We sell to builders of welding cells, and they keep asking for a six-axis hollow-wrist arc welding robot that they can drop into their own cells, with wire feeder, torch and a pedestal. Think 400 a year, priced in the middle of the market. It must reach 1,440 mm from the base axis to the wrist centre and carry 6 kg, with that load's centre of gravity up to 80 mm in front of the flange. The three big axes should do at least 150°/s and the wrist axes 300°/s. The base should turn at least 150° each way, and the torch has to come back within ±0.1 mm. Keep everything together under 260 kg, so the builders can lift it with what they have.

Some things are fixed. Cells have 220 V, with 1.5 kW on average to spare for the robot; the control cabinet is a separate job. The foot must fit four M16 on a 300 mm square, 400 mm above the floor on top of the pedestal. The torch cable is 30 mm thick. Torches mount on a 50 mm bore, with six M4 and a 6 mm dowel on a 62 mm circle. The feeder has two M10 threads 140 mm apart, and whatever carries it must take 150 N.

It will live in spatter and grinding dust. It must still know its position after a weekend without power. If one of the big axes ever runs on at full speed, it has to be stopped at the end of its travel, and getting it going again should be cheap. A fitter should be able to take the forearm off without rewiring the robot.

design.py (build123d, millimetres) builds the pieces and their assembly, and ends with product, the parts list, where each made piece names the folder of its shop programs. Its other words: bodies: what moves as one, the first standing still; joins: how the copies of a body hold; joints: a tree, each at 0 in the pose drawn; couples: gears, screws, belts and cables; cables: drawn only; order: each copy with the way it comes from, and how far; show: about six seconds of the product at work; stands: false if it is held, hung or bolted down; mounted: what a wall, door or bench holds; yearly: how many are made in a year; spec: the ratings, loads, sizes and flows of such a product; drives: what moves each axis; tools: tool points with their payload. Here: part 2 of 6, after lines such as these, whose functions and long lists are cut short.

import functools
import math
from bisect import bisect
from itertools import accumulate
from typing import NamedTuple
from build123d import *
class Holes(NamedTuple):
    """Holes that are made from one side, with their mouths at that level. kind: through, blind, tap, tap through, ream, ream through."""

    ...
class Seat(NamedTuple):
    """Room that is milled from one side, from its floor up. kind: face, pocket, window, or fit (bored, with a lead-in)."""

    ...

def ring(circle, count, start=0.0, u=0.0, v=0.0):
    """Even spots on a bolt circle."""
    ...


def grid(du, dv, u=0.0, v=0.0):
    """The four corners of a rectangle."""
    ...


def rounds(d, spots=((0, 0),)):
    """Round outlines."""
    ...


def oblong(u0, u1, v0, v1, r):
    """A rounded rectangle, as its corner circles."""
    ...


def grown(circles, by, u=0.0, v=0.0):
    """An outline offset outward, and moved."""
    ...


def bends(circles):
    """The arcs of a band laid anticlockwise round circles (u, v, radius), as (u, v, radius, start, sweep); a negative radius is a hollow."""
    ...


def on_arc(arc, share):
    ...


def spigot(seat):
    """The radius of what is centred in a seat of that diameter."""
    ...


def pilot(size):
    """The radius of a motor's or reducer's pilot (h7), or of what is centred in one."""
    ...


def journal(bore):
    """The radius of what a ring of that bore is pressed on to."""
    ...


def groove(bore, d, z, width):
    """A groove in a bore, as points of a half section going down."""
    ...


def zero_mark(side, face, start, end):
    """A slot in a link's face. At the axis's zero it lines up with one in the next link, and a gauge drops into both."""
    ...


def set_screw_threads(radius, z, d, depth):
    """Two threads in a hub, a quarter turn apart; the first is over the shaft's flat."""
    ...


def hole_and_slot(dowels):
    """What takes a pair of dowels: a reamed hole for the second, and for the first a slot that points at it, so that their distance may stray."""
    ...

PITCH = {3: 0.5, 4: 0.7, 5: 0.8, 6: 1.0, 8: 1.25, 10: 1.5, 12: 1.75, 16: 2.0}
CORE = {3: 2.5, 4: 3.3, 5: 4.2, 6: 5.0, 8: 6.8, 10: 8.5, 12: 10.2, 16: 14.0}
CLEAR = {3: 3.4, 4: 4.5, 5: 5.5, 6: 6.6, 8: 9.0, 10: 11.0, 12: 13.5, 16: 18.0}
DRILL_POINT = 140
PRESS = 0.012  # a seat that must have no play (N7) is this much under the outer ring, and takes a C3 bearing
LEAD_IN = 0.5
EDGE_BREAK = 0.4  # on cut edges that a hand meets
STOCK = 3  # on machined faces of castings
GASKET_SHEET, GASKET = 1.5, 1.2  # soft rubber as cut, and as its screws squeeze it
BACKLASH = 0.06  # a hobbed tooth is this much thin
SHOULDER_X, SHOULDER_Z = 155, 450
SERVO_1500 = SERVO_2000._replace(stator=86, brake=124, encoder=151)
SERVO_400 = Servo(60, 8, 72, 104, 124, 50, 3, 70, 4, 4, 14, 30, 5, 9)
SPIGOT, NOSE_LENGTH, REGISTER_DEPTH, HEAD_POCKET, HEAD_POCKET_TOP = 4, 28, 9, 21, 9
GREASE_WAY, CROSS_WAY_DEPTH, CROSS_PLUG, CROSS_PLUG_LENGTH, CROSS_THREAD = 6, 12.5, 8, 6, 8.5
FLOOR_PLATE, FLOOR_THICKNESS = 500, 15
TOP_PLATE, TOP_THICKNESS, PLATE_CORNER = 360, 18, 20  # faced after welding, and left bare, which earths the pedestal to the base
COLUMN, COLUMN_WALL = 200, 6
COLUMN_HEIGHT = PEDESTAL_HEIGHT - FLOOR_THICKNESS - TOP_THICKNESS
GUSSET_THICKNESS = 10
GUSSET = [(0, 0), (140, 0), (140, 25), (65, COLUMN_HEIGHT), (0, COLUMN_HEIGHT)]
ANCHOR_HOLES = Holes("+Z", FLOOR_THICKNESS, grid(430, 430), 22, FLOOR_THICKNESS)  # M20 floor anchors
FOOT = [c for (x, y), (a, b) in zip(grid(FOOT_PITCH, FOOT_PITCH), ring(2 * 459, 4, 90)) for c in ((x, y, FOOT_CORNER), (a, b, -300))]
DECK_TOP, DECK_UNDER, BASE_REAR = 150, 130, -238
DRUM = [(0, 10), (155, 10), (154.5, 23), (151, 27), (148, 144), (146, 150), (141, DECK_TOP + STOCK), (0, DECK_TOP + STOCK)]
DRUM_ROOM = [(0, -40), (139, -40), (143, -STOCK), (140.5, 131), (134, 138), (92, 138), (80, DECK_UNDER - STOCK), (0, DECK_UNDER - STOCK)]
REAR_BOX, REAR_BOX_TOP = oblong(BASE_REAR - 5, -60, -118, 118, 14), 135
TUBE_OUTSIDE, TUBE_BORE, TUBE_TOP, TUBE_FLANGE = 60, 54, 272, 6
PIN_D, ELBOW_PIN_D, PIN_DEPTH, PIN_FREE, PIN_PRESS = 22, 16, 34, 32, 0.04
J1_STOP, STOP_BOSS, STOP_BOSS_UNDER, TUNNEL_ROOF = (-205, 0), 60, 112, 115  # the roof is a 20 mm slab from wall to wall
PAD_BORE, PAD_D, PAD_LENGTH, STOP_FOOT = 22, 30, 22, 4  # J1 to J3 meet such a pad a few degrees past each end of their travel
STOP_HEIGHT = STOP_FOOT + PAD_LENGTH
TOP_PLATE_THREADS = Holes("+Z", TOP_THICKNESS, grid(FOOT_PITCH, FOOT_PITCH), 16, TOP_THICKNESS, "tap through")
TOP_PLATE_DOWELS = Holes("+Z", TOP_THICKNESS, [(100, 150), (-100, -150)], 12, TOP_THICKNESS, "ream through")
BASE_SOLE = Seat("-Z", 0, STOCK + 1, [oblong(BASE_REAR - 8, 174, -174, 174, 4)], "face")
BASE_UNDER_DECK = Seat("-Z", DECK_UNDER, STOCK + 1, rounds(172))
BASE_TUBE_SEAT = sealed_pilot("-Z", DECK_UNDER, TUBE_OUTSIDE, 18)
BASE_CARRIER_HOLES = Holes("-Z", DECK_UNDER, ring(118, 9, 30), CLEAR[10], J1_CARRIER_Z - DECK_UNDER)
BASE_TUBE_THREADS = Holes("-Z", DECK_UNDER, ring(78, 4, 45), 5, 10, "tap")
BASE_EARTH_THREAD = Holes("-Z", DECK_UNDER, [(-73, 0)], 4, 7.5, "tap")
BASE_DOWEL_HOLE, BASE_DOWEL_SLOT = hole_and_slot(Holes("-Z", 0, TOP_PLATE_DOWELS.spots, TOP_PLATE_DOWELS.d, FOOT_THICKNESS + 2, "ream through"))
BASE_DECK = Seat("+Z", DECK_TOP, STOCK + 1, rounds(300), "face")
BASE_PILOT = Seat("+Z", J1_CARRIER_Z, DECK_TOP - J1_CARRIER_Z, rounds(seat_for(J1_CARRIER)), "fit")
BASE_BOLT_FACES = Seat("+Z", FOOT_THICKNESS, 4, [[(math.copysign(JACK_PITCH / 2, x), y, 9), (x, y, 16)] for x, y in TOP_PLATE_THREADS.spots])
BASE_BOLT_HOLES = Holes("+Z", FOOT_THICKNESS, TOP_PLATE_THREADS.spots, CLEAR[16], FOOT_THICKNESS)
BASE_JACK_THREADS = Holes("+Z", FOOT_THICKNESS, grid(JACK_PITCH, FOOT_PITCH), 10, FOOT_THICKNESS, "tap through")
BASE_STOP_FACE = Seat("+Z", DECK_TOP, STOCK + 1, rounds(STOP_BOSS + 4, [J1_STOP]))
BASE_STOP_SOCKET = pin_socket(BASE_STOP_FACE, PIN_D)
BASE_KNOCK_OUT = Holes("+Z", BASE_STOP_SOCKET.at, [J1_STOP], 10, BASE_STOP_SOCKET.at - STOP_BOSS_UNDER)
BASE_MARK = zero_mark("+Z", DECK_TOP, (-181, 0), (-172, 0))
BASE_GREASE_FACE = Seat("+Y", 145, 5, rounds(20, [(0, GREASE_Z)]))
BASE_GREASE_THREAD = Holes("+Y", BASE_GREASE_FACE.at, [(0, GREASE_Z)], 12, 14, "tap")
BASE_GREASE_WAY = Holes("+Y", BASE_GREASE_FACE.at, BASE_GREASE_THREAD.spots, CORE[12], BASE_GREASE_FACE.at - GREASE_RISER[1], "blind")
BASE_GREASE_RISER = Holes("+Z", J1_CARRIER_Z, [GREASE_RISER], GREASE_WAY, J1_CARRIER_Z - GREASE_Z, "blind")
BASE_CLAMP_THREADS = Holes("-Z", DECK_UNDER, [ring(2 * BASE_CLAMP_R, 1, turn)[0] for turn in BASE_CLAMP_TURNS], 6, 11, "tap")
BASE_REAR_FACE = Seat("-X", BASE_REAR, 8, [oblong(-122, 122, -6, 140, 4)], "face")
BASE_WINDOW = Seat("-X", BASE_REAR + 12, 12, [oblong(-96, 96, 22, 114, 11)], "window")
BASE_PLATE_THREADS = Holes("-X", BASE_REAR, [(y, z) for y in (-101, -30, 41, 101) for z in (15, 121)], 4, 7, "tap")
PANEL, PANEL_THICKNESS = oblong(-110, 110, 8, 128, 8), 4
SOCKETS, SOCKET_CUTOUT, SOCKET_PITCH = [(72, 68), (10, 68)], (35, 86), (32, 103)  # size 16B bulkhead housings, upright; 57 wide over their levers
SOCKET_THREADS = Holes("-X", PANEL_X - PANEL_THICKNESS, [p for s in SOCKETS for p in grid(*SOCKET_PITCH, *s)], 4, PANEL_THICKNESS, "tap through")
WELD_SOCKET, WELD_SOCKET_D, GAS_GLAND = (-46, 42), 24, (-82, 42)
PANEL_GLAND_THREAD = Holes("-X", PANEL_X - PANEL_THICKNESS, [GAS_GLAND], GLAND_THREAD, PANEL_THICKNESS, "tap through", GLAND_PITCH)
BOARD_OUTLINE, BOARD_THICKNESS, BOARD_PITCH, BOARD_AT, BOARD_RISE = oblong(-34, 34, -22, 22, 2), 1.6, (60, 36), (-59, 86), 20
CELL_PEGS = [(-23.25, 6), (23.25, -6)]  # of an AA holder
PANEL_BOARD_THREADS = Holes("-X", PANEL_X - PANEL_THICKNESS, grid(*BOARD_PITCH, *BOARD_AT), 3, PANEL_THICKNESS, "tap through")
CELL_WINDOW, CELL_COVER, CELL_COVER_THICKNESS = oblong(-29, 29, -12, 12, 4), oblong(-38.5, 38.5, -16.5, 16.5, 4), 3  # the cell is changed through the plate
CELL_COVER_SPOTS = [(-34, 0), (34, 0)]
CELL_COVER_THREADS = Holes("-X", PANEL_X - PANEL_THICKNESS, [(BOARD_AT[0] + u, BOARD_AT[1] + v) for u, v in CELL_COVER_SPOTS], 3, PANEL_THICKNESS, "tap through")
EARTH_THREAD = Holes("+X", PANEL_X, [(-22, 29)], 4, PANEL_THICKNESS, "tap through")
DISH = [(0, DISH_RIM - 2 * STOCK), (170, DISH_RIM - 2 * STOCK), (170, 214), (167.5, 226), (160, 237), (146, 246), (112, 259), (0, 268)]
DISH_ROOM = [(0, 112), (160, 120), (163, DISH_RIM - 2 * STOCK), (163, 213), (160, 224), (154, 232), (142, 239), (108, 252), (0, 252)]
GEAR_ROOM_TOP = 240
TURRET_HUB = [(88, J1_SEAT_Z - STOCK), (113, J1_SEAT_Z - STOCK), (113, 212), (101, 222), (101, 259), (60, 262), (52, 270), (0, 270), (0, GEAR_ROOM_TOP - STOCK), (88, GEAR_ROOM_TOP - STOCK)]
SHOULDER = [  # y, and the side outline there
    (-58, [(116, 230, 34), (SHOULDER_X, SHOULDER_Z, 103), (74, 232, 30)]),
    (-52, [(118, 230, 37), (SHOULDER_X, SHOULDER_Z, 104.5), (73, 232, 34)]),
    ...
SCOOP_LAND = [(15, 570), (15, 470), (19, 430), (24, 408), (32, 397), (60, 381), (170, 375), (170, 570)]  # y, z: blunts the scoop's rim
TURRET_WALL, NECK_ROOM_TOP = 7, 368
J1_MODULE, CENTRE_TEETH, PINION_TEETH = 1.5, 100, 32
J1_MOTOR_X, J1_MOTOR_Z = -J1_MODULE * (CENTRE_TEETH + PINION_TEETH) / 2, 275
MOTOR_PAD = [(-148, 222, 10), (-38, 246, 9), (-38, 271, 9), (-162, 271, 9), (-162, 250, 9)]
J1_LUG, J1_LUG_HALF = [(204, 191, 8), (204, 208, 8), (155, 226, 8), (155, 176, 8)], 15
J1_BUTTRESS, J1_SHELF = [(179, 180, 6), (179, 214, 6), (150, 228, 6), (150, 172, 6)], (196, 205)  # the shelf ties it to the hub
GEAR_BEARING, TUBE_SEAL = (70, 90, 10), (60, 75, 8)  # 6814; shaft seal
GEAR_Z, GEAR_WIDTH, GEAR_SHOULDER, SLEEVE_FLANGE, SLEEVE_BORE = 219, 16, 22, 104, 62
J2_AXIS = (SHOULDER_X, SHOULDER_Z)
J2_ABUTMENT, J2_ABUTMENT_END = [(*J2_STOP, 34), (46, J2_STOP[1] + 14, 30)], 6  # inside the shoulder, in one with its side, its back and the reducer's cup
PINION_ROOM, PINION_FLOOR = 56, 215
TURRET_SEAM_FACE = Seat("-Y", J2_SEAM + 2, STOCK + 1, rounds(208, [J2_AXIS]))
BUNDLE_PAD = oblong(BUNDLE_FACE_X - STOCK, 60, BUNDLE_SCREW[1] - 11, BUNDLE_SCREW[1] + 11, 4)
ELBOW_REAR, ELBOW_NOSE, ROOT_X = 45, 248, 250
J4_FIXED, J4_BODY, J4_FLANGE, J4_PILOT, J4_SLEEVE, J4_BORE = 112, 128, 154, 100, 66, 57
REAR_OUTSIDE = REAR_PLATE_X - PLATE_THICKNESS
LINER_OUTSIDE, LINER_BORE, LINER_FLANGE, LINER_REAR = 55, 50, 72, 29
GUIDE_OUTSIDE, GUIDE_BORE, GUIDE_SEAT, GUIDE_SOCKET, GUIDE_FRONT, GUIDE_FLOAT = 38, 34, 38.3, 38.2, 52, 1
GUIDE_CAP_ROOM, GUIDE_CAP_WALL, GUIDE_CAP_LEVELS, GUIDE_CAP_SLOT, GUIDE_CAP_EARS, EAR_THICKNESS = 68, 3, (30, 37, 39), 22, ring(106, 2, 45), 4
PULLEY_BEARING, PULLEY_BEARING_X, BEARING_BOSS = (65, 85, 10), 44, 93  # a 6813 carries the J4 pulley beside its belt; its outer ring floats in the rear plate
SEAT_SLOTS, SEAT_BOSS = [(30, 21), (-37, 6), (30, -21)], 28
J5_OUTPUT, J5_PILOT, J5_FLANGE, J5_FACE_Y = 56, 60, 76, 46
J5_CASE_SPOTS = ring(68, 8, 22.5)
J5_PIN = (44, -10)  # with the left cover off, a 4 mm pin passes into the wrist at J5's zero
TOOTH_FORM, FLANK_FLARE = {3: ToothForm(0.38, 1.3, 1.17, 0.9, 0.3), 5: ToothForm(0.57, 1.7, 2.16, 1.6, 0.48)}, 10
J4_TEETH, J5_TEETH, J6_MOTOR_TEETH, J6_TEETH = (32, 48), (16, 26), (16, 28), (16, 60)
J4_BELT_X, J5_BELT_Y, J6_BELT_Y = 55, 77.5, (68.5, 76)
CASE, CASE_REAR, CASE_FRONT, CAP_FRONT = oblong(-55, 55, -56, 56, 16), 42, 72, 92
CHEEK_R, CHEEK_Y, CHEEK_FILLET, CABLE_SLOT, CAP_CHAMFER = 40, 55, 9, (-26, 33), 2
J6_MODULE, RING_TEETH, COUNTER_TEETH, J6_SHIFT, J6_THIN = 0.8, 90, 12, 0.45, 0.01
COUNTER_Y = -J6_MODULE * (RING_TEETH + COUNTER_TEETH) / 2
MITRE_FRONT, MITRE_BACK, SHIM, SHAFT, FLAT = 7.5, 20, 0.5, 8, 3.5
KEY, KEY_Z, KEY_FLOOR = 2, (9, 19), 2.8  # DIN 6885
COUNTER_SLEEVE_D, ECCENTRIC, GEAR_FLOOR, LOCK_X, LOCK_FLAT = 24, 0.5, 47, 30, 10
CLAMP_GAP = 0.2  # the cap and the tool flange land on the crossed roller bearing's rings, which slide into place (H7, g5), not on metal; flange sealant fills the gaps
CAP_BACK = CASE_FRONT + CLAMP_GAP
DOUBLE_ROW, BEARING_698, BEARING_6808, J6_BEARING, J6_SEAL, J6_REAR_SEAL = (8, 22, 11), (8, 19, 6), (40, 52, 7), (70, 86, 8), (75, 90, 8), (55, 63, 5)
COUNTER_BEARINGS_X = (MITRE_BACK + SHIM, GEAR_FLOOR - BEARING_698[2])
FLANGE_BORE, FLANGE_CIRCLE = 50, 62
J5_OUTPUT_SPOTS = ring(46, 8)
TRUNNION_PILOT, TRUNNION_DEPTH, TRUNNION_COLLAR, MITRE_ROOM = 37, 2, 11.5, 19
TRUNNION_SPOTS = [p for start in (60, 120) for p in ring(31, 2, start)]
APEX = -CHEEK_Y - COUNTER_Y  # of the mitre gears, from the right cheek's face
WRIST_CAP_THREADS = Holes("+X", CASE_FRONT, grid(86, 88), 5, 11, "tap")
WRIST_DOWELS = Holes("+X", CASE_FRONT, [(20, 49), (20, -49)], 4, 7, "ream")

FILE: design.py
WRIST_J5_SEAT = Seat("+Y", J5_FACE_Y, CHEEK_Y - J5_FACE_Y, rounds(J5_OUTPUT), "fit")
WRIST_J5_HOLES = Holes("+Y", J5_FACE_Y, J5_OUTPUT_SPOTS[1:], CLEAR[4], J5_FACE_Y - CABLE_SLOT[1])
WRIST_J5_DOWEL = Holes("+Y", J5_FACE_Y, J5_OUTPUT_SPOTS[:1], 4, 7, "ream")
WRIST_J5_PIN_HOLE = Holes("+Y", CHEEK_Y, [J5_PIN], 4, 6, "ream")
WRIST_TRUNNION_SEAT = Seat("-Y", TRUNNION_DEPTH - CHEEK_Y, TRUNNION_DEPTH, rounds(TRUNNION_PILOT), "fit")
WRIST_MITRE_ROOM = Seat("-Y", COUNTER_Y - 2, 13, rounds(22))
WRIST_TRUNNION_THREADS = Holes("-Y", WRIST_TRUNNION_SEAT.at, TRUNNION_SPOTS, 3, 7.5, "tap")
WRIST_ACCESS_HOLES = Holes("-Y", -CHEEK_Y, WRIST_J5_HOLES.spots, 7.5, CHEEK_Y + CABLE_SLOT[0])
WRIST_LOCK_THREADS = Holes("+Z", 22, [(LOCK_X, COUNTER_Y + y) for y in (-4, 4)], 4, 11.5, "tap through")  # the two screws turn the sleeve, and lock it against each other
WRIST_LOCK_SINKS = Seat("+Z", WRIST_LOCK_THREADS.at, CHEEK_R - WRIST_LOCK_THREADS.at, rounds(5, WRIST_LOCK_THREADS.spots))
GREASE_PORTS = [(CHEEK_R, (8, -37), 31), (56, (57, -20), 23)]  # an inlet and an outlet for the mitre gears, and for the spur pair: height, spot, depth
WRIST_PLUG_THREADS = [Holes(side, sense * z, [spot], 6, 8.5, "tap") for side, sense in (("+Z", 1), ("-Z", -1)) for z, spot, _ in GREASE_PORTS]
WRIST_GREASE_HOLES = [Holes(side, sense * z, [spot], 4, depth) for side, sense in (("+Z", 1), ("-Z", -1)) for z, spot, depth in GREASE_PORTS]
CAP_BEARING_SEAT = Seat("-X", CASE_FRONT + J6_BEARING[2], J6_BEARING[2] - CLAMP_GAP, rounds(J6_BEARING[1]), "fit")
CAP_BORE = Seat("-X", 85, 5, rounds(81), "window")
CAP_DOWEL_HOLE, CAP_DOWEL_SLOT = hole_and_slot(WRIST_DOWELS._replace(side="-X", at=CAP_BACK))
CAP_SEAL_SEAT = Seat("+X", CAP_FRONT - J6_SEAL[2], J6_SEAL[2], rounds(J6_SEAL[1]), "fit")
CAP_HOLES = Holes("+X", 83, WRIST_CAP_THREADS.spots, CLEAR[5], 11)
CAP_SINKS = Seat("+X", CAP_HOLES.at, 9, rounds(9.5, CAP_HOLES.spots))
CAP_MARK = zero_mark("+X", CAP_FRONT, (-58, 0), (-50, 0))

# Turned pieces: half sections (radius, z), anticlockwise
SEAL_LEAD, TUBE_LEAD, WRIST_LEAD = 2, 5.5, 3.5  # ISO 6194-1: a tube enters its seal 4 mm under size, by a cone of 20 or 30 degrees
TUBE_END = TUBE_TOP - DECK_UNDER
CABLE_TUBE = [(TUBE_BORE / 2, -TUBE_FLANGE), (46, -TUBE_FLANGE), (46, 0), (spigot(TUBE_OUTSIDE), 0), (spigot(TUBE_OUTSIDE), TUBE_END - TUBE_LEAD), (TUBE_OUTSIDE / 2 - SEAL_LEAD, TUBE_END), (TUBE_BORE / 2, TUBE_END)]
STOP_HEAD = [(12.5, 0), (12.5, STOP_FOOT), (PAD_BORE / 2, STOP_FOOT), (PAD_BORE / 2, STOP_HEIGHT), (0, STOP_HEIGHT)]
STOP_PIN, ELBOW_STOP_PIN = ([(0, -PIN_DEPTH), ((d + PIN_PRESS) / 2, -PIN_DEPTH), ((d + PIN_PRESS) / 2, PIN_FREE), *((r, PIN_FREE + z) for r, z in STOP_HEAD)] for d in (PIN_D, ELBOW_PIN_D))
STOP_PIN_THREAD = Holes("+Z", PIN_FREE + STOP_HEIGHT, [(0, 0)], 12, 21, "tap")
TUBE_HOLES = Holes("-Z", -TUBE_FLANGE, BASE_TUBE_THREADS.spots, CLEAR[5], TUBE_FLANGE)
CENTRE_TIP, PINION_TIP = J1_MODULE * (CENTRE_TEETH + 2) / 2, J1_MODULE * (PINION_TEETH + 2) / 2
CENTRE_GEAR = [(SLEEVE_BORE / 2, 3), (SLEEVE_FLANGE / 2, 3), (SLEEVE_FLANGE / 2, 0), (CENTRE_TIP, 0), (CENTRE_TIP, GEAR_WIDTH), (37.5, GEAR_WIDTH), (37.5, GEAR_SHOULDER), (journal(GEAR_BEARING[0]), GEAR_SHOULDER), (journal(GEAR_BEARING[0]), 31.5), (SLEEVE_BORE / 2, 31.5)]
CENTRE_GEAR_HOLES = Holes("+Z", 9, ring(90, 6), CLEAR[5], 6)
CENTRE_GEAR_SINKS = Seat("+Z", CENTRE_GEAR_HOLES.at, 7, rounds(9.5, CENTRE_GEAR_HOLES.spots))
PINION_WIDTH, PINION_Z = 17, 220
J1_PINION = [(SERVO_1500.shaft / 2, 0), (PINION_TIP, 0), (PINION_TIP, PINION_WIDTH), (20, PINION_WIDTH), (20, 42), (SERVO_1500.shaft / 2, 42)]
PINION_THREAD = Holes("+X", 20, [(0, 31)], 6, 7, "tap through")
LINER = [(LINER_BORE / 2, 0), (LINER_OUTSIDE / 2, 0), (LINER_OUTSIDE / 2, ROOT_X + 4 - LINER_REAR), ((LINER_FLANGE - 0.1) / 2, ROOT_X + 4 - LINER_REAR), ((LINER_FLANGE - 0.1) / 2, ROOT_X + 8 - LINER_REAR), (LINER_BORE / 2, ROOT_X + 8 - LINER_REAR)]
GUIDE_REAR = REAR_OUTSIDE - GUIDE_CAP_LEVELS[1]
GUIDE_LENGTH = round(ROOT_X + GUIDE_FRONT - GUIDE_FLOAT - GUIDE_REAR)
TORCH_GUIDE = [(GUIDE_BORE / 2, 0), (GUIDE_OUTSIDE / 2, 0), (GUIDE_OUTSIDE / 2, GUIDE_LENGTH), (GUIDE_BORE / 2, GUIDE_LENGTH)]
HOLDER = [(24, -4.5), (spigot(J5_PILOT), -4.5), (spigot(J5_PILOT), 0), (J5_FLANGE / 2, 0), (J5_FLANGE / 2, 5), (BEARING_6808[1] / 2, 5), (BEARING_6808[1] / 2, -3), (24, -3)]  # the outer ring floats
HOLDER_HOLES = Holes("+Z", 5, J5_CASE_SPOTS, CLEAR[3], 5)
INPUT_BEARING_Z, DOUBLE_ROW_SEAT, CIRCLIP_GROOVE, CIRCLIP_WIDTH, TRUNNION_END = APEX + MITRE_BACK + SHIM, DOUBLE_ROW[1], 23, 1.1, 19.9
TRUNNION = [
    (MITRE_ROOM / 2, -TRUNNION_DEPTH), (spigot(TRUNNION_PILOT), -TRUNNION_DEPTH), (spigot(TRUNNION_PILOT), 4), (journal(BEARING_6808[0]), 4), (journal(BEARING_6808[0]), TRUNNION_COLLAR), (21.5, TRUNNION_COLLAR), (21.5, TRUNNION_END),
    (DOUBLE_ROW_SEAT / 2, TRUNNION_END), *groove(DOUBLE_ROW_SEAT, CIRCLIP_GROOVE, INPUT_BEARING_Z + DOUBLE_ROW[2], CIRCLIP_WIDTH), (DOUBLE_ROW_SEAT / 2, INPUT_BEARING_Z), (MITRE_ROOM / 2, INPUT_BEARING_Z),
]
SUPPORT_BEARING_Z = TRUNNION_COLLAR - BEARING_6808[2]
TRUNNION_HOLES = Holes("+Z", TRUNNION_COLLAR, TRUNNION_SPOTS, CLEAR[3], TRUNNION_COLLAR + TRUNNION_DEPTH)
TRUNNION_SINKS = Seat("+Z", TRUNNION_COLLAR, TRUNNION_END - TRUNNION_COLLAR, rounds(6, TRUNNION_SPOTS))
RING_TIP, COUNTER_TIP, J6_GEAR_X = J6_MODULE * (RING_TEETH / 2 + 1 - J6_SHIFT), J6_MODULE * (COUNTER_TEETH / 2 + 1 + J6_SHIFT), (48.5, 57.5)  # the hob runs out between the teeth and the bearing's collar
COLLAR_R, SPINDLE_COLLAR, SPINDLE_END, REGISTER, REGISTER_X, SEAL_FLOOR = 37, 70.5, CASE_FRONT + J6_BEARING[2] - CLAMP_GAP, 54, 77, J6_GEAR_X[0] + J6_REAR_SEAL[2]
WRIST_TUBE_END = SEAL_FLOOR - 1 + WRIST_LEAD
SPINDLE = [
    (J6_REAR_SEAL[1] / 2, J6_GEAR_X[0]), (RING_TIP, J6_GEAR_X[0]), (RING_TIP, J6_GEAR_X[1]), (28.5, J6_GEAR_X[1]), (28.5, SPINDLE_COLLAR), (COLLAR_R, SPINDLE_COLLAR), (COLLAR_R, CASE_FRONT), (pilot(J6_BEARING[0]), CASE_FRONT), (pilot(J6_BEARING[0]), SPINDLE_END),
    (REGISTER / 2, SPINDLE_END), (REGISTER / 2, REGISTER_X), (FLANGE_BORE / 2, REGISTER_X), (FLANGE_BORE / 2, WRIST_TUBE_END + 0.5), (26.2, WRIST_TUBE_END + 0.5), (28, SEAL_FLOOR), (J6_REAR_SEAL[1] / 2, SEAL_FLOOR),
]
TUBE_SEAT = (J6_REAR_SEAL[0] + 0.05) / 2
WRIST_TUBE = [(FLANGE_BORE / 2, CASE_REAR), (TUBE_SEAT, CASE_REAR), (TUBE_SEAT, GEAR_FLOOR), (30.5, GEAR_FLOOR), (30.5, GEAR_FLOOR + 1), (J6_REAR_SEAL[0] / 2, GEAR_FLOOR + 1), (J6_REAR_SEAL[0] / 2, WRIST_TUBE_END - WRIST_LEAD)]  # the rear seal's track
WRIST_TUBE += [(J6_REAR_SEAL[0] / 2 - SEAL_LEAD, WRIST_TUBE_END), (FLANGE_BORE / 2, WRIST_TUBE_END)]
HALF_TOOTH, FLANGE_TURN = 180 / RING_TEETH, 30
SPINDLE_THREADS = Holes("+Z", SPINDLE_END, ring(FLANGE_CIRCLE, 6, FLANGE_TURN - HALF_TOOTH), 4, SPINDLE_END - SPINDLE_COLLAR, "tap through")
SHAFT_END = MITRE_FRONT + 0.3  # an end screw clamps mitre gear, shim and bearing against the shaft's shoulder
COUNTERSHAFT = [(0, SHAFT_END), (journal(SHAFT), SHAFT_END), (journal(SHAFT), GEAR_FLOOR), (COUNTER_TIP, GEAR_FLOOR), (COUNTER_TIP, J6_GEAR_X[1] + 1), (0, J6_GEAR_X[1] + 1)]
KEY_OUTLINE = [(0, KEY_Z[0] + KEY / 2, KEY / 2), (0, KEY_Z[1] - KEY / 2, KEY / 2)]
SHAFT_KEYWAY = Seat("+X", KEY_FLOOR, KEY, [KEY_OUTLINE])
SHAFT_THREAD = Holes("-Z", SHAFT_END, [(0, 0)], 3, 8, "tap")
COUNTER_SLEEVE = [(7, COUNTER_BEARINGS_X[0]), (pilot(COUNTER_SLEEVE_D), COUNTER_BEARINGS_X[0]), (pilot(COUNTER_SLEEVE_D), GEAR_FLOOR), (7, GEAR_FLOOR)]
SLEEVE_SEATS = [Seat(side, at, BEARING_698[2], rounds(BEARING_698[1] - PRESS, [(0, -ECCENTRIC)]), "fit") for side, at in (("+Z", COUNTER_BEARINGS_X[1]), ("-Z", COUNTER_BEARINGS_X[0] + BEARING_698[2]))]
SLEEVE_LAND = Seat("+Z", SLEEVE_SEATS[1].at - 1, SLEEVE_SEATS[0].at - SLEEVE_SEATS[1].at + 1, rounds(17, [(0, -ECCENTRIC)]), "window")
SLEEVE_FLAT = Seat("+Y", LOCK_FLAT, 2, [oblong(-12, 12, LOCK_X - 2.5, LOCK_X + 2.5, 2.2)])
SPACER = [(4.1, SLEEVE_SEATS[1].at), (5.5, SLEEVE_SEATS[1].at), (5.5, SLEEVE_SEATS[0].at), (4.1, SLEEVE_SEATS[0].at)]
# Tool flange: 75 h7 outside, 50 H7 bore, six M4 and a 6 mm dowel on a 62 mm circle
FLANGE = [(FLANGE_BORE / 2, -22.5), (spigot(REGISTER), -22.5), (spigot(REGISTER), -20), (J6_SEAL[0] / 2, -20), (J6_SEAL[0] / 2, 0), (FLANGE_BORE / 2, 0)]
FLANGE_HOLES = Holes("+Z", -8, ring(FLANGE_CIRCLE, 6, FLANGE_TURN), CLEAR[4], 12)
FLANGE_SINKS = Seat("+Z", FLANGE_HOLES.at, 8, rounds(7.5, FLANGE_HOLES.spots))
FLANGE_THREADS = Holes("+Z", 0, ring(FLANGE_CIRCLE, 6), 4, 10.5, "tap")
FLANGE_DOWEL = Holes("+Z", 0, ring(FLANGE_CIRCLE, 1, 13.5), 6, 6, "ream")
FLANGE_MARK = zero_mark("+Z", 0, (-44, 0), (-38, 0))
INSULATOR_THICKNESS, SENSOR_PILOT = 8, 40
INSULATOR = [
    (17, -3), (spigot(FLANGE_BORE), -3), (spigot(FLANGE_BORE), 0), (J6_SEAL[0] / 2, 0), (J6_SEAL[0] / 2, INSULATOR_THICKNESS), (spigot(SENSOR_PILOT), INSULATOR_THICKNESS), (spigot(SENSOR_PILOT), INSULATOR_THICKNESS + 3), (17, INSULATOR_THICKNESS + 3),
]
INSULATOR_HOLES = Holes("+Z", INSULATOR_THICKNESS, FLANGE_THREADS.spots, CLEAR[4], INSULATOR_THICKNESS)
INSULATOR_DOWEL = Holes("+Z", INSULATOR_THICKNESS, FLANGE_DOWEL.spots, FLANGE_DOWEL.d, INSULATOR_THICKNESS, "ream through")
SENSOR_DOWEL = Holes("+Z", INSULATOR_THICKNESS, ring(FLANGE_CIRCLE, 1, 210), 4, 4.5, "ream")  # blind, so that no metal bridges the insulator


def tip(teeth, pitch):
    """The radius over a belt pulley's teeth."""
    return round(teeth * pitch / math.tau - TOOTH_FORM[pitch].pitch_line, 2)


def adapter_section(adapter, reducer, motor):
    """A motor adapter. Only its nose centres it; the spigot is loose, and keeps the casting's O-ring in place."""
    top, floor, r, nose = adapter.thickness, adapter.thickness - motor.pilot_height - 1, adapter.spigot / 2 - 0.3, pilot(reducer.register)
    outside = [(nose, -NOSE_LENGTH), (nose, 0.3 - SPIGOT), (r, 0.3 - SPIGOT), (r, 0), (adapter.outside / 2, 0), (adapter.outside / 2, top)]
    return [(reducer.hub / 2 + 1, -NOSE_LENGTH), *outside, (motor.pilot / 2, top), (motor.pilot / 2, floor), (reducer.hub / 2 + 1, floor)]


def adapter_pockets(reducer):
    """Room for the heads of the carrier's screws."""
    return Seat("-Z", HEAD_POCKET_TOP, HEAD_POCKET_TOP + SPIGOT, rounds(HEAD_POCKET, ring(reducer.carrier_circle, reducer.carrier_bolts)))


def motor_ring(motor):
    """The bore of the O-ring under a motor's flange, and of its groove in the adapter."""
    return motor.pilot + 3


def adapter_holes(adapter, motor):
    top = adapter.thickness
    return [Holes("+Z", top, ring(adapter.bolt_circle, 4), CLEAR[adapter.bolt], top), Holes("+Z", top, ring(motor.bolt_circle, 4, 45), motor.bolt, 1.5 * motor.bolt + 3, "tap")]


def adapter_inlet(adapter):
    """The grease inlet, in the adapter's face beside the motor."""
    return Holes("+Z", adapter.thickness, ring(adapter.grease_circle, 1, adapter.grease_turn), 8, 11, "tap")


def cross_way(adapter):
    """The mouth, in the adapter's rim, of the drilling that leads from the inlet to the bore; a set screw shuts it."""
    return Rot(0, 0, adapter.grease_turn) * facing("+X", adapter.outside / 2, 0, adapter.thickness - CROSS_WAY_DEPTH)


def groove_form(teeth, pitch, floor, end):
    """A pulley's groove along X: the circle of its root, and that of the tooth tip on its +Y side; a straight, flared flank joins them."""
    form = TOOTH_FORM[pitch]
    root = max(form.root, abs(end - floor) / 10)  # in the two wide 3GT rows it is 0.1 over, for the end mill that reaches
    centre, flare = tip(teeth, pitch) - form.depth + form.root, math.radians(FLANK_FLARE)
    across = centre * math.sin(flare) - root - form.tip
    run = math.sqrt((tip(teeth, pitch) - form.tip + 0.01) ** 2 - across**2)
    return (centre, 0, root), (run * math.cos(flare) + across * math.sin(flare), run * math.sin(flare) - across * math.cos(flare), form.tip)


def groove_side(row, by=0.0):
    """The +Y side of a groove, offset into it: the root's middle, the flank's two ends, and the middle and the end of the tip's round."""
    (centre, _, root), (u, v, r) = groove_form(*row)
    flank, crest = math.radians(FLANK_FLARE - 90), math.atan2(v, u)
    return [on_arc((centre, 0, by - root, 0, flank), share) for share in (0, 1)] + [on_arc((u, v, r + by, flank, crest - flank), share) for share in (0, 0.5, 1)]


# Pulleys: half section, and rows of teeth as (teeth, pitch, floor, open end)
J4_JOURNAL, J4_PULLEY_LENGTH = PULLEY_BEARING_X - J4_BELT_X, 121
J4_PULLEY = [
    (29, J4_JOURNAL), (journal(PULLEY_BEARING[0]), J4_JOURNAL), (journal(PULLEY_BEARING[0]), J4_JOURNAL + PULLEY_BEARING[2]), (34.5, J4_JOURNAL + PULLEY_BEARING[2]), (34.5, 0), (tip(J4_TEETH[1], 5), 0), (tip(J4_TEETH[1], 5), 11),
    (40, 11), (40, 13), (38, 13), (38, J4_PULLEY_LENGTH), (J4_SLEEVE / 2, J4_PULLEY_LENGTH), (J4_SLEEVE / 2, 99), (32, 99), (32, 12), (29, 12),
]
J4_PULLEY_TEETH = [(J4_TEETH[1], 5, 11, 0)]
J4_PULLEY_THREADS = [Holes(side, way * 38, [(0, 111)], 4, 5.5, "tap through") for side, way in (("+X", 1), ("-X", -1))]
J4_MOTOR_PULLEY = [(SERVO_400.shaft / 2, -8), (13.5, -8), (13.5, -1.5), (27, -1.5), (27, 0), (tip(J4_TEETH[0], 5), 0), (tip(J4_TEETH[0], 5), 11), (SERVO_400.shaft / 2, 11)]
J4_MOTOR_PULLEY_TEETH = [(J4_TEETH[0], 5, 0, 11)]
J4_MOTOR_PULLEY_THREAD = Holes("+X", 13.5, [(0, -4.8)], 4, 4.5, "tap through")
SMALL_PULLEY = [(SHAFT / 2, -8), (9, -8), (9, 0), (tip(J5_TEETH[0], 3), 0), (tip(J5_TEETH[0], 3), 7.5), (SHAFT / 2, 7.5)]
SMALL_PULLEY_TEETH = [(J5_TEETH[0], 3, 0, 7.5)]
SMALL_PULLEY_THREADS = set_screw_threads(9, -4, 3, 5.5)
J5_PULLEY = [(SHAFT / 2, -6), (9, -6), (9, 0), (tip(J5_TEETH[1], 3), 0), (tip(J5_TEETH[1], 3), 7.5), (14, 7.5), (14, 9), (SHAFT / 2, 9)]
J5_PULLEY_TEETH = [(J5_TEETH[1], 3, 7.5, 0)]
J5_PULLEY_THREADS = set_screw_threads(9, -3, 3, 5.5)
IDLER_LIP = 1  # the idler's bearing lies between this lip and a circlip, and an end screw clamps its inner ring
IDLER_BEARING_Z = -IDLER_LIP - DOUBLE_ROW[2]
IDLER_THREAD = SHAFT_THREAD._replace(at=IDLER_BEARING_Z + 0.3)
IDLER_PULLEY = [
    (0, IDLER_THREAD.at), (journal(SHAFT), IDLER_THREAD.at), (journal(SHAFT), -IDLER_LIP), (5.5, -IDLER_LIP), (5.5, 1),
    (15, 1), (15, 2.5), (tip(J6_MOTOR_TEETH[1], 3), 2.5), (tip(J6_MOTOR_TEETH[1], 3), 10), (tip(J6_TEETH[0], 3), 10), (tip(J6_TEETH[0], 3), 20), (0, 20),
]
IDLER_PULLEY_TEETH = [(J6_MOTOR_TEETH[1], 3, 2.5, 10), (J6_TEETH[0], 3, 10, 20)]
J6_SHOULDER, J6_RIM = MITRE_BACK + SHIM + DOUBLE_ROW[2], J6_BELT_Y[1] + COUNTER_Y
J6_PULLEY = [(0, SHAFT_END), (journal(SHAFT), SHAFT_END), (journal(SHAFT), J6_SHOULDER), (5.5, J6_SHOULDER), (5.5, J6_RIM), (tip(J6_TEETH[1], 3), J6_RIM), (tip(J6_TEETH[1], 3), J6_RIM + 10), (30.5, J6_RIM + 10), (30.5, J6_RIM + 11.5), (0, J6_RIM + 11.5)]
J6_PULLEY_TEETH = [(J6_TEETH[1], 3, J6_RIM + 10, J6_RIM)]
J6_PULLEY_HOLES = Holes("+Z", J6_RIM + 11.5, TRUNNION_SPOTS, 7, 11.5)
SEAT_PLATE = [(u, v, 8) for u, v in SEAT_SLOTS]
SEAT_DEPTH = 15
SEAT_BORE = Seat("-Z", -IDLER_LIP, SEAT_DEPTH - IDLER_LIP, rounds(DOUBLE_ROW_SEAT), "fit")
SEAT_GROOVE = Seat("-Z", IDLER_BEARING_Z, CIRCLIP_WIDTH, rounds(CIRCLIP_GROOVE))
SEAT_LIP = Seat("-Z", 0.5, IDLER_LIP + 0.5, rounds(19), "window")

# Torch, measured from the flange
TORCH_SHANK, TORCH_FLAT, TORCH_KEY = 30, 14, 5
SENSOR_FLANGE, SENSOR_END, TORCH_END, NECK_STRAIGHT, NECK_RADIUS, NECK_ANGLE, NECK_END, NOZZLE_LENGTH = 6, 104, 228, 66, 90, 42, 8, 62


# Forms and features

PLANES = {"X": Plane.YZ, "Y": Plane.XZ, "Z": Plane.XY}


def way(side):
    """The unit vector toward a side."""
    return Vector(*((1 if side[0] == "+" else -1) * (side[1] == axis) for axis in "XYZ"))


def flat(axis, at):
    """The plane square to an axis at that level; it is drawn in with the other two coordinates, in their order."""
    return PLANES[axis].offset(-at if axis == "Y" else at)


def facing(side, at, u=0.0, v=0.0):
    """A place at that level whose Z points toward the side."""
    plane = flat(side[1], at)
    return Plane(plane.from_local_coords((u, v)), plane.x_dir, way(side)).location


def wrap(circles):
    """The face inside an outline of circles and the tangents between them."""
    if len(circles) == 1:
        return Face(Wire.make_circle(circles[0][2], Plane(origin=circles[0][:2])))
    arcs = bends(circles)
    edges = [(Edge.make_three_point_arc(on_arc(a, 0), on_arc(a, 0.5), on_arc(a, 1)), Edge.make_line(on_arc(a, 1), on_arc(b, 0))) for a, b in zip(arcs, arcs[1:] + arcs[:1])]
    return Face(Wire([edge for pair in edges for edge in pair]))


def prism(axis, start, end, circles):
    return Solid.extrude(flat(axis, start) * wrap(circles), way("+" + axis) * (end - start))


def layered(axis, layers, ruled=False):
    """A solid lofted through layers (level, outline)."""
    return Solid.make_loft([(flat(axis, at) * wrap(circles)).outer_wire() for at, circles in layers], ruled)


def cushion(circles, y0, y1, edge=4):
    """A pad or rib across the parting at y = 0, with draft both ways and broken edges."""
    steps = [(y0, edge), (y0 + edge * 0.3, edge * 0.3), (y0 + edge, 0), (0, 0), (y1 - edge, 0), (y1 - edge * 0.3, edge * 0.3), (y1, edge)]
    return layered("Y", [(y, grown(circles, -0.026 * abs(y) - inset)) for y, inset in steps], ruled=True)


def half_section(points):
    """The face that a round piece is revolved from."""
    return Face(Wire.make_polygon([(r, 0, z) for r, z in points]))


def spun(points, place=Location()):
    return place * Solid.revolve(half_section(points), 360, Axis.Z)


def tube(bore, outside, z0, z1):
    return [(bore / 2, z0), (outside / 2, z0), (outside / 2, z1), (bore / 2, z1)]


def broken(points, size=LEAD_IN, keep=()):
    """A half section with its outside corners chamfered, except those at the radii in keep."""
    out = []
    for a, b, c in zip(points[-1:] + points[:-1], points, points[1:] + points[:1]):
        into, away = math.dist(a, b), math.dist(b, c)
        cut = min(size, round(0.3 * into, 1), round(0.3 * away, 1))
        if b[0] > 0 and b[0] not in keep and cut >= 0.3 and (b[0] - a[0]) * (c[1] - b[1]) - (b[1] - a[1]) * (c[0] - b[0]) > 0:
            out += [tuple(q + (p - q) * cut / into for p, q in zip(a, b)), tuple(q + (p - q) * cut / away for p, q in zip(c, b))]
        else:
            out.append(b)
    return out


def core_size(holes):
    """The drill that goes ahead of a tap or reamer."""
    if holes.kind.startswith("tap"):
        return holes.d - holes.fine_pitch if holes.fine_pitch else CORE[holes.d]
    return round(holes.d - (0.2 if holes.d < 10 else 0.4) * holes.kind.startswith("ream"), 1)


def drilled_depth(holes):
    """How deep the drill's full diameter goes."""
    return holes.depth + {"tap": 2 * PITCH.get(holes.d, 0), "ream": 1}.get(holes.kind, 0.5)


def point_length(d):
    return d / 2 / math.tan(math.radians(DRILL_POINT / 2))


def hollow_of(feature):
    """The solids that a pattern of holes or a seat takes away."""
    if isinstance(feature, Holes):
        r, core, deep = feature.d / 2, core_size(feature) / 2, drilled_depth(feature)
        blind = [(0, -deep - point_length(2 * core)), (core, -deep), (core, -feature.depth), (r, -feature.depth)]
        points = (blind if feature.kind in ("blind", "tap", "ream") else [(0, -deep), (r, -deep)]) + [(r, 0.3), (0, 0.3)]
        return [spun(points, facing(feature.side, feature.at, *spot)) for spot in feature.spots]
    if feature.kind == "fit":
        top = feature.height
        return [spun([(0, 0), (r, 0), (r, top - LEAD_IN), (r + LEAD_IN + 0.2, top + 0.2), (0, top + 0.2)], facing(feature.side, feature.at, u, v)) for (u, v, r), in feature.outlines]
    return [Solid.extrude(flat(feature.side[1], feature.at) * wrap(circles), way(feature.side) * feature.height) for circles in feature.outlines]


def machine(*features):
    """Cuts seats and holes from the part that is being built."""
    if features:
        add([solid for feature in features for solid in hollow_of(feature)], mode=Mode.SUBTRACT)


def section(x, y0, y1, z0, z1, n, slope):
    """A casting's outline across X: y0 to y1 wide at the parting z = 0, z0 to z1 high; n = 2 is an ellipse, 6 nearly square. Both halves lean in by slope."""
    y, half, edges = (y0 + y1) / 2, (y1 - y0) / 2, []
    for high in (z1, z0):
        lean = min(slope * abs(high), 0.6 * half)
        turns = [k * math.pi / 400 for k in range(401)]
        rise = [math.sin(t) ** (2 / n) if 0 < k < 400 else 0 for k, t in enumerate(turns)]
        fine = [Vector(x, y + (half - lean * r) * math.copysign(abs(math.cos(t)) ** (2 / n), math.cos(t)), high * r) for t, r in zip(turns, rise)]
        run = [0, *accumulate((b - a).length for a, b in zip(fine, fine[1:]))]
        spots = [(bisect(run, s := run[-1] * k / 16) - 1, s) for k in range(1, 16)]
        points = [fine[0], *(fine[i] + (fine[i + 1] - fine[i]) * ((s - run[i]) / (run[i + 1] - run[i])) for i, s in spots), fine[-1]]
        ways = [Vector(0, -lean, sense * high).normalized() * (run[-1] / 16) for sense in (1, -1)]
        edges.append(Edge.make_spline(points, ways, parameters=list(range(17)), scale=False))
    return Wire(edges)


def hub_end(row, sense):
    """Rows that close a link round a joint axis along Y, from the tip of the hub to the row on that axis."""
    x, y0, y1, z0, z1, n = row
    y, out = (y0 + y1) / 2, []
    for f in (0.12, 0.2, 0.3, 0.4, 0.5, 0.6, 0.7, 0.8, 0.87, 0.93, 0.97):
        reach = math.sqrt(1 - f * f)
        wide = (1 - reach**8) ** (1 / 8)
        out.append((x + sense * z1 * reach, y + (y0 - y) * wide, y + (y1 - y) * wide, z0 * f, z1 * f, 2 + (n - 2) * f**0.5))
    return out if sense < 0 else out[::-1]


def even(rows, step=20):
    """Rows at even steps, on curves that pass through the given ones and never overshoot them."""
    steps = [math.hypot(b[0] - a[0], max(abs(v - u) for u, v in zip(a[1:5], b[1:5]))) for a, b in zip(rows, rows[1:])]
    rates = [[(v - u) / h for u, v in zip(a, b)] for a, b, h in zip(rows, rows[1:], steps)]
    slopes = [rates[0], *([2 * p * q / (p + q) if p * q > 0 else 0 for p, q in zip(a, b)] for a, b in zip(rates, rates[1:])), rates[-1]]
    out, count = [], max(round(sum(steps) / step), 8)
    for i in range(count):
        s, k = i * sum(steps) / (count - 1), 0
        while k < len(steps) - 1 and s > steps[k]:
            s, k = s - steps[k], k + 1
        t, h = s / steps[k], steps[k]
        out.append([(1 + 2 * t) * (1 - t) ** 2 * a + t * (1 - t) ** 2 * h * p + t * t * (3 - 2 * t) * b + t * t * (t - 1) * h * q for a, b, p, q in zip(rows[k], rows[k + 1], slopes[k], slopes[k + 1])])
    return out


def between(rows, start, end, wall):
    """The rows of the room inside, from start to end."""
    fine = even(rows, 1)
    marks = [start + (end - start) * k / 11 for k in range(12)]
    inside = [min(fine, key=lambda row: abs(row[0] - x)) for x in marks]
    return [(x, y0 + wall, y1 - wall, z0 + wall, z1 - wall, n) for x, (_, y0, y1, z0, z1, n) in zip(marks, inside)]


def flowing(rows):
    """A smooth solid along Z through rows, parted at x = 0."""
    upright = Plane((0, 0, 0), (0, 0, 1), (-1, 0, 0))
    return Solid.make_loft([upright * section(*row, math.tan(math.radians(2))) for row in rows])


def tooth_half_angle(radius, module, teeth, shift, thin):
    """Half of the angle that an involute tooth of 20 degrees spans at that radius."""
    pitch, pressure = module * teeth / 2, math.radians(20)
    there = math.acos(min(pitch * math.cos(pressure) / radius, 1))
    return (module * (math.pi / 2 + 2 * shift * math.tan(pressure)) - thin) / (2 * pitch) + math.tan(pressure) - pressure - math.tan(there) + there


def tooth_gaps(module, teeth, shift=0.0, thin=BACKLASH):
    """The ring that hobbing takes from a blank; a tooth points along X."""
    pitch = module * teeth / 2
    root, top = pitch + (shift - 1.25) * module, pitch + (shift + 1.05) * module
    low = max(root, pitch * math.cos(math.radians(20)))
    polar = lambda r, turn: (r * math.cos(turn), r * math.sin(turn))
    edges = []
    for k in range(teeth):
        middle, after = math.tau * k / teeth, math.tau * (k + 1) / teeth
        rising, falling = ([polar(r, middle + sense * tooth_half_angle(r, module, teeth, shift, thin)) for r in (low, (low + top) / 2, top)] for sense in (-1, 1))
        foot = tooth_half_angle(low, module, teeth, shift, thin)
        bottom = [falling[0], *([polar(root, middle + foot), polar(root, after - foot)] if low > root else []), polar(low, after - foot)]
        edges += [Edge.make_three_point_arc(*rising), Edge.make_line(rising[2], falling[2]), Edge.make_three_point_arc(*falling[::-1])]
        edges += [Edge.make_line(a, b) for a, b in zip(bottom, bottom[1:])]
    return Face(Wire.make_circle(top + 1), [Wire(edges)])


def belt_grooves(rows):
    """Cuts the grooves for a belt's teeth into the pulley that is being built."""
    for row in rows:
        teeth, _, floor, end = row
        bottom, *left = groove_side(row)
        right, clear = [(u, -v) for u, v in left], (left[-1][0] + 1, 0)
        edges = [Edge.make_three_point_arc(right[0], bottom, left[0])]
        for side in (left, right):
            edges += [Edge.make_line(*side[:2]), Edge.make_three_point_arc(*side[1:]), Edge.make_line(side[-1], clear)]
        with BuildSketch(Plane.XY.offset(floor)) as grooves:
            with PolarLocations(0, teeth):
                add(Face(Wire(edges)))
        extrude(grooves.sketch, end - floor, dir=(0, 0, 1), mode=Mode.SUBTRACT)


def keyway(motor):
    """How far from the axis a hub's keyway ends (DIN 6885)."""
    return motor.shaft / 2 + {5: 2.3, 6: 2.8}[motor.key]


def block(x0, x1, y0, y1, z0, z1):
    return Solid.make_box(x1 - x0, y1 - y0, z1 - z0, Plane((x0, y0, z0)))


# Pedestal


def make_floor_plate():
    with BuildPart() as plate:
        with BuildSketch():
            RectangleRounded(FLOOR_PLATE, FLOOR_PLATE, PLATE_CORNER)
        extrude(amount=FLOOR_THICKNESS)
        machine(ANCHOR_HOLES)
        chamfer(plate.faces().sort_by(Axis.Z)[-1].edges(), EDGE_BREAK)
    return plate.part

def make_column():
    with BuildPart() as column:
        with BuildSketch():
            RectangleRounded(COLUMN, COLUMN, 2 * COLUMN_WALL)
            RectangleRounded(COLUMN - 2 * COLUMN_WALL, COLUMN - 2 * COLUMN_WALL, COLUMN_WALL, mode=Mode.SUBTRACT)
        extrude(amount=COLUMN_HEIGHT)
    return column.part


def make_gusset():
    with BuildPart() as gusset:
        with BuildSketch():
            Polygon(*GUSSET, align=None)
        extrude(amount=GUSSET_THICKNESS)
    return gusset.part


def make_top_plate():
    with BuildPart() as plate:
        with BuildSketch():
            RectangleRounded(TOP_PLATE, TOP_PLATE, PLATE_CORNER)
            Circle(COLUMN / 4, mode=Mode.SUBTRACT)
        extrude(amount=TOP_THICKNESS)
        chamfer([edge for face in plate.faces().filter_by(Plane.XY) for edge in face.outer_wire().edges()], EDGE_BREAK)
        machine(TOP_PLATE_THREADS, TOP_PLATE_DOWELS)
    return plate.part


# Base


def base_body():
    """The base as its pattern shapes it, parted at the sole."""
    with BuildPart() as body:
        add(layered("Z", [(-STOCK, grown(FOOT, 0.6)), (19, FOOT), (21, grown(FOOT, -0.8)), (22, grown(FOOT, -3))], ruled=True))
        revolve(half_section(DRUM), Axis.Z)
        add(layered("Z", [(z, grown(REAR_BOX, -inset)) for z, inset in ((-STOCK, 0), (REAR_BOX_TOP - 7, 2.8), (REAR_BOX_TOP - 2, 4.6), (REAR_BOX_TOP, 9))], ruled=True))
        add(spun([(0, 130), (STOP_BOSS / 2 + 0.5, 130), (STOP_BOSS / 2, DECK_TOP + STOCK), (0, DECK_TOP + STOCK)], Pos(*J1_STOP)))
    return body.part


def base_room():
    """The core: the drum's room and the cable tunnel."""
    with BuildPart() as room:
        revolve(half_section(DRUM_ROOM), Axis.Z)
        add(prism("X", BASE_REAR + 11, -80, oblong(-105, 105, 8, TUNNEL_ROOF, 12)))
        add(prism("Z", STOP_BOSS_UNDER, DECK_TOP, [(*J1_STOP, STOP_BOSS / 2), (-160, 0, 16)]), mode=Mode.SUBTRACT)
        add(prism("Y", 78, 150, oblong(-13, 13, DECK_UNDER - STOCK - 1, DECK_TOP, 8)), mode=Mode.SUBTRACT)  # a rib for the grease way
    return room.part


def make_base():
    with BuildPart() as base:
        add(base_body())
        add(base_room(), mode=Mode.SUBTRACT)
        machine(BASE_SOLE, BASE_UNDER_DECK, *BASE_TUBE_SEAT, BASE_CARRIER_HOLES, BASE_TUBE_THREADS, BASE_EARTH_THREAD, BASE_CLAMP_THREADS, BASE_DOWEL_HOLE, BASE_DOWEL_SLOT)
        machine(BASE_DECK, BASE_PILOT, BASE_BOLT_FACES, BASE_BOLT_HOLES, BASE_JACK_THREADS)
        machine(BASE_STOP_FACE, BASE_STOP_SOCKET, BASE_KNOCK_OUT, BASE_MARK)
        machine(BASE_REAR_FACE, BASE_WINDOW, BASE_PLATE_THREADS)
        machine(BASE_GREASE_FACE, BASE_GREASE_WAY, BASE_GREASE_RISER)
        machine(BASE_GREASE_THREAD)
    return base.part


def flat_piece(outline, thickness, windows=(), threads=()):
    """A plate or gasket that is cut from sheet, with windows and tapped holes."""
    with BuildPart() as piece:
        with BuildSketch():
            add(wrap(outline))
            add([wrap(circles) for circles in [*windows, *(c for h in threads for c in rounds(h.d, h.spots))]], mode=Mode.SUBTRACT)
        extrude(amount=thickness, dir=(0, 0, 1))
    return piece.part


def slots(spots, width, travel):
    return [[(u - travel / 2, v, width / 2), (u + travel / 2, v, width / 2)] for u, v in spots]


PANEL_WINDOWS = [*(oblong(u - SOCKET_CUTOUT[0] / 2, u + SOCKET_CUTOUT[0] / 2, v - SOCKET_CUTOUT[1] / 2, v + SOCKET_CUTOUT[1] / 2, 2) for u, v in SOCKETS), *rounds(WELD_SOCKET_D + 0.4, [WELD_SOCKET]), grown(CELL_WINDOW, 0, *BOARD_AT), *rounds(CLEAR[4], BASE_PLATE_THREADS.spots)]
PANEL_THREADS = [SOCKET_THREADS, PANEL_GLAND_THREAD, PANEL_BOARD_THREADS, CELL_COVER_THREADS, EARTH_THREAD]
PANEL_GASKET_WINDOWS = [*BASE_WINDOW.outlines, *rounds(CLEAR[4], BASE_PLATE_THREADS.spots)]
CELL_COVER_WINDOWS = rounds(CLEAR[3], CELL_COVER_SPOTS)


def make_connector_plate():
    return flat_piece(PANEL, PANEL_THICKNESS, PANEL_WINDOWS, PANEL_THREADS)


def make_connector_gasket():
    return flat_piece(PANEL, GASKET_SHEET, PANEL_GASKET_WINDOWS)


def make_battery_cover():
    return flat_piece(CELL_COVER, CELL_COVER_THICKNESS, CELL_COVER_WINDOWS)


def make_battery_gasket():
    return flat_piece(CELL_COVER, GASKET_SHEET, [CELL_WINDOW, *CELL_COVER_WINDOWS])


def make_battery_board():
    return flat_piece(BOARD_OUTLINE, BOARD_THICKNESS, rounds(3.2, grid(*BOARD_PITCH)) + rounds(2.64, CELL_PEGS))


def turned(points, *features, keep=()):
    """A lathe piece with broken corners, and what is milled in it afterwards."""
    with BuildPart() as piece:
        revolve(half_section(broken(points, keep=keep)), Axis.Z)
        machine(*features)
    return piece.part


def make_cable_tube():
    return turned(CABLE_TUBE, TUBE_HOLES)


def make_elbow_stop_pin():
    return turned(ELBOW_STOP_PIN, STOP_PIN_THREAD)


def make_stop_pin():
    return turned(STOP_PIN, STOP_PIN_THREAD)


# Turret


def shoulder_half(layers, inset=0.0):
    return layered("Y", [(y, grown(circles, -inset)) for y, circles in layers], ruled=layers[0][0] < 0)


@functools.cache
def turret_body():
    """The turret as its pattern shapes it, parted at y = 0."""
    axis = facing("+Y", 0, *J2_AXIS)
    with BuildPart() as body:
        add([shoulder_half(SHOULDER[:3]), shoulder_half(SHOULDER[2:])])
        add(spun([(0, STOCK), (93, STOCK), (97, STOCK + 4), (102, 170), (0, 170)], axis), mode=Mode.SUBTRACT)  # the motor's scoop
        with BuildSketch(Plane.YZ):
            Polygon(*SCOOP_LAND, align=None)
        extrude(amount=300, dir=(1, 0, 0), mode=Mode.SUBTRACT)
        add(spun([(0, TURRET_SEAM_FACE.at - STOCK), (101.5, TURRET_SEAM_FACE.at - STOCK), (102, -50), (0, -50)], axis))
        revolve(half_section(DISH), Axis.Z)
        add([cushion(MOTOR_PAD, -73, 73), cushion(J1_LUG, -J1_LUG_HALF, J1_LUG_HALF, 3), cushion(BUNDLE_PAD, -24, 14, 2)])
        add(layered("Y", [(y, grown(J1_BUTTRESS, -inset / 20, -inset)) for y, inset in ((-50, 25), (-J1_LUG_HALF, 1), (0, 0), (J1_LUG_HALF, 1), (50, 25))], ruled=True))
    return body.part


def turret_room():
    """The core under the dome and in the shoulder's neck."""
    inner = [(-50, SHOULDER[1][1]), *SHOULDER[2:5], (109, SHOULDER[5][1]), (133, [(76, 230, 21), (92, 272, 29), (65, 232, 16)])]
    with BuildPart() as room:
        add([shoulder_half(inner[:2], TURRET_WALL), shoulder_half(inner[1:], TURRET_WALL + 1)])
        add(prism("Y", -80, 170, [(*J2_AXIS, 108)]), mode=Mode.SUBTRACT)
        add([prism("Y", -80, J2_ABUTMENT_END, J2_ABUTMENT), block(0, SHOULDER_X, -80, 170, NECK_ROOM_TOP, SHOULDER_Z)], mode=Mode.SUBTRACT)
        revolve(half_section(DISH_ROOM), Axis.Z)
        revolve(half_section(TURRET_HUB), Axis.Z, mode=Mode.SUBTRACT)
        add(prism("Z", PINION_FLOOR - TURRET_WALL, 280, [(J1_MOTOR_X, 0, PINION_ROOM / 2 + TURRET_WALL)]) - prism("Z", 200, GEAR_ROOM_TOP - STOCK, [(0, 0, TURRET_HUB[0][0])]), mode=Mode.SUBTRACT)  # walls the pinion in
        add(prism("Z", *J1_SHELF, oblong(100, 170, -40, 40, 5)), mode=Mode.SUBTRACT)
    return room.part
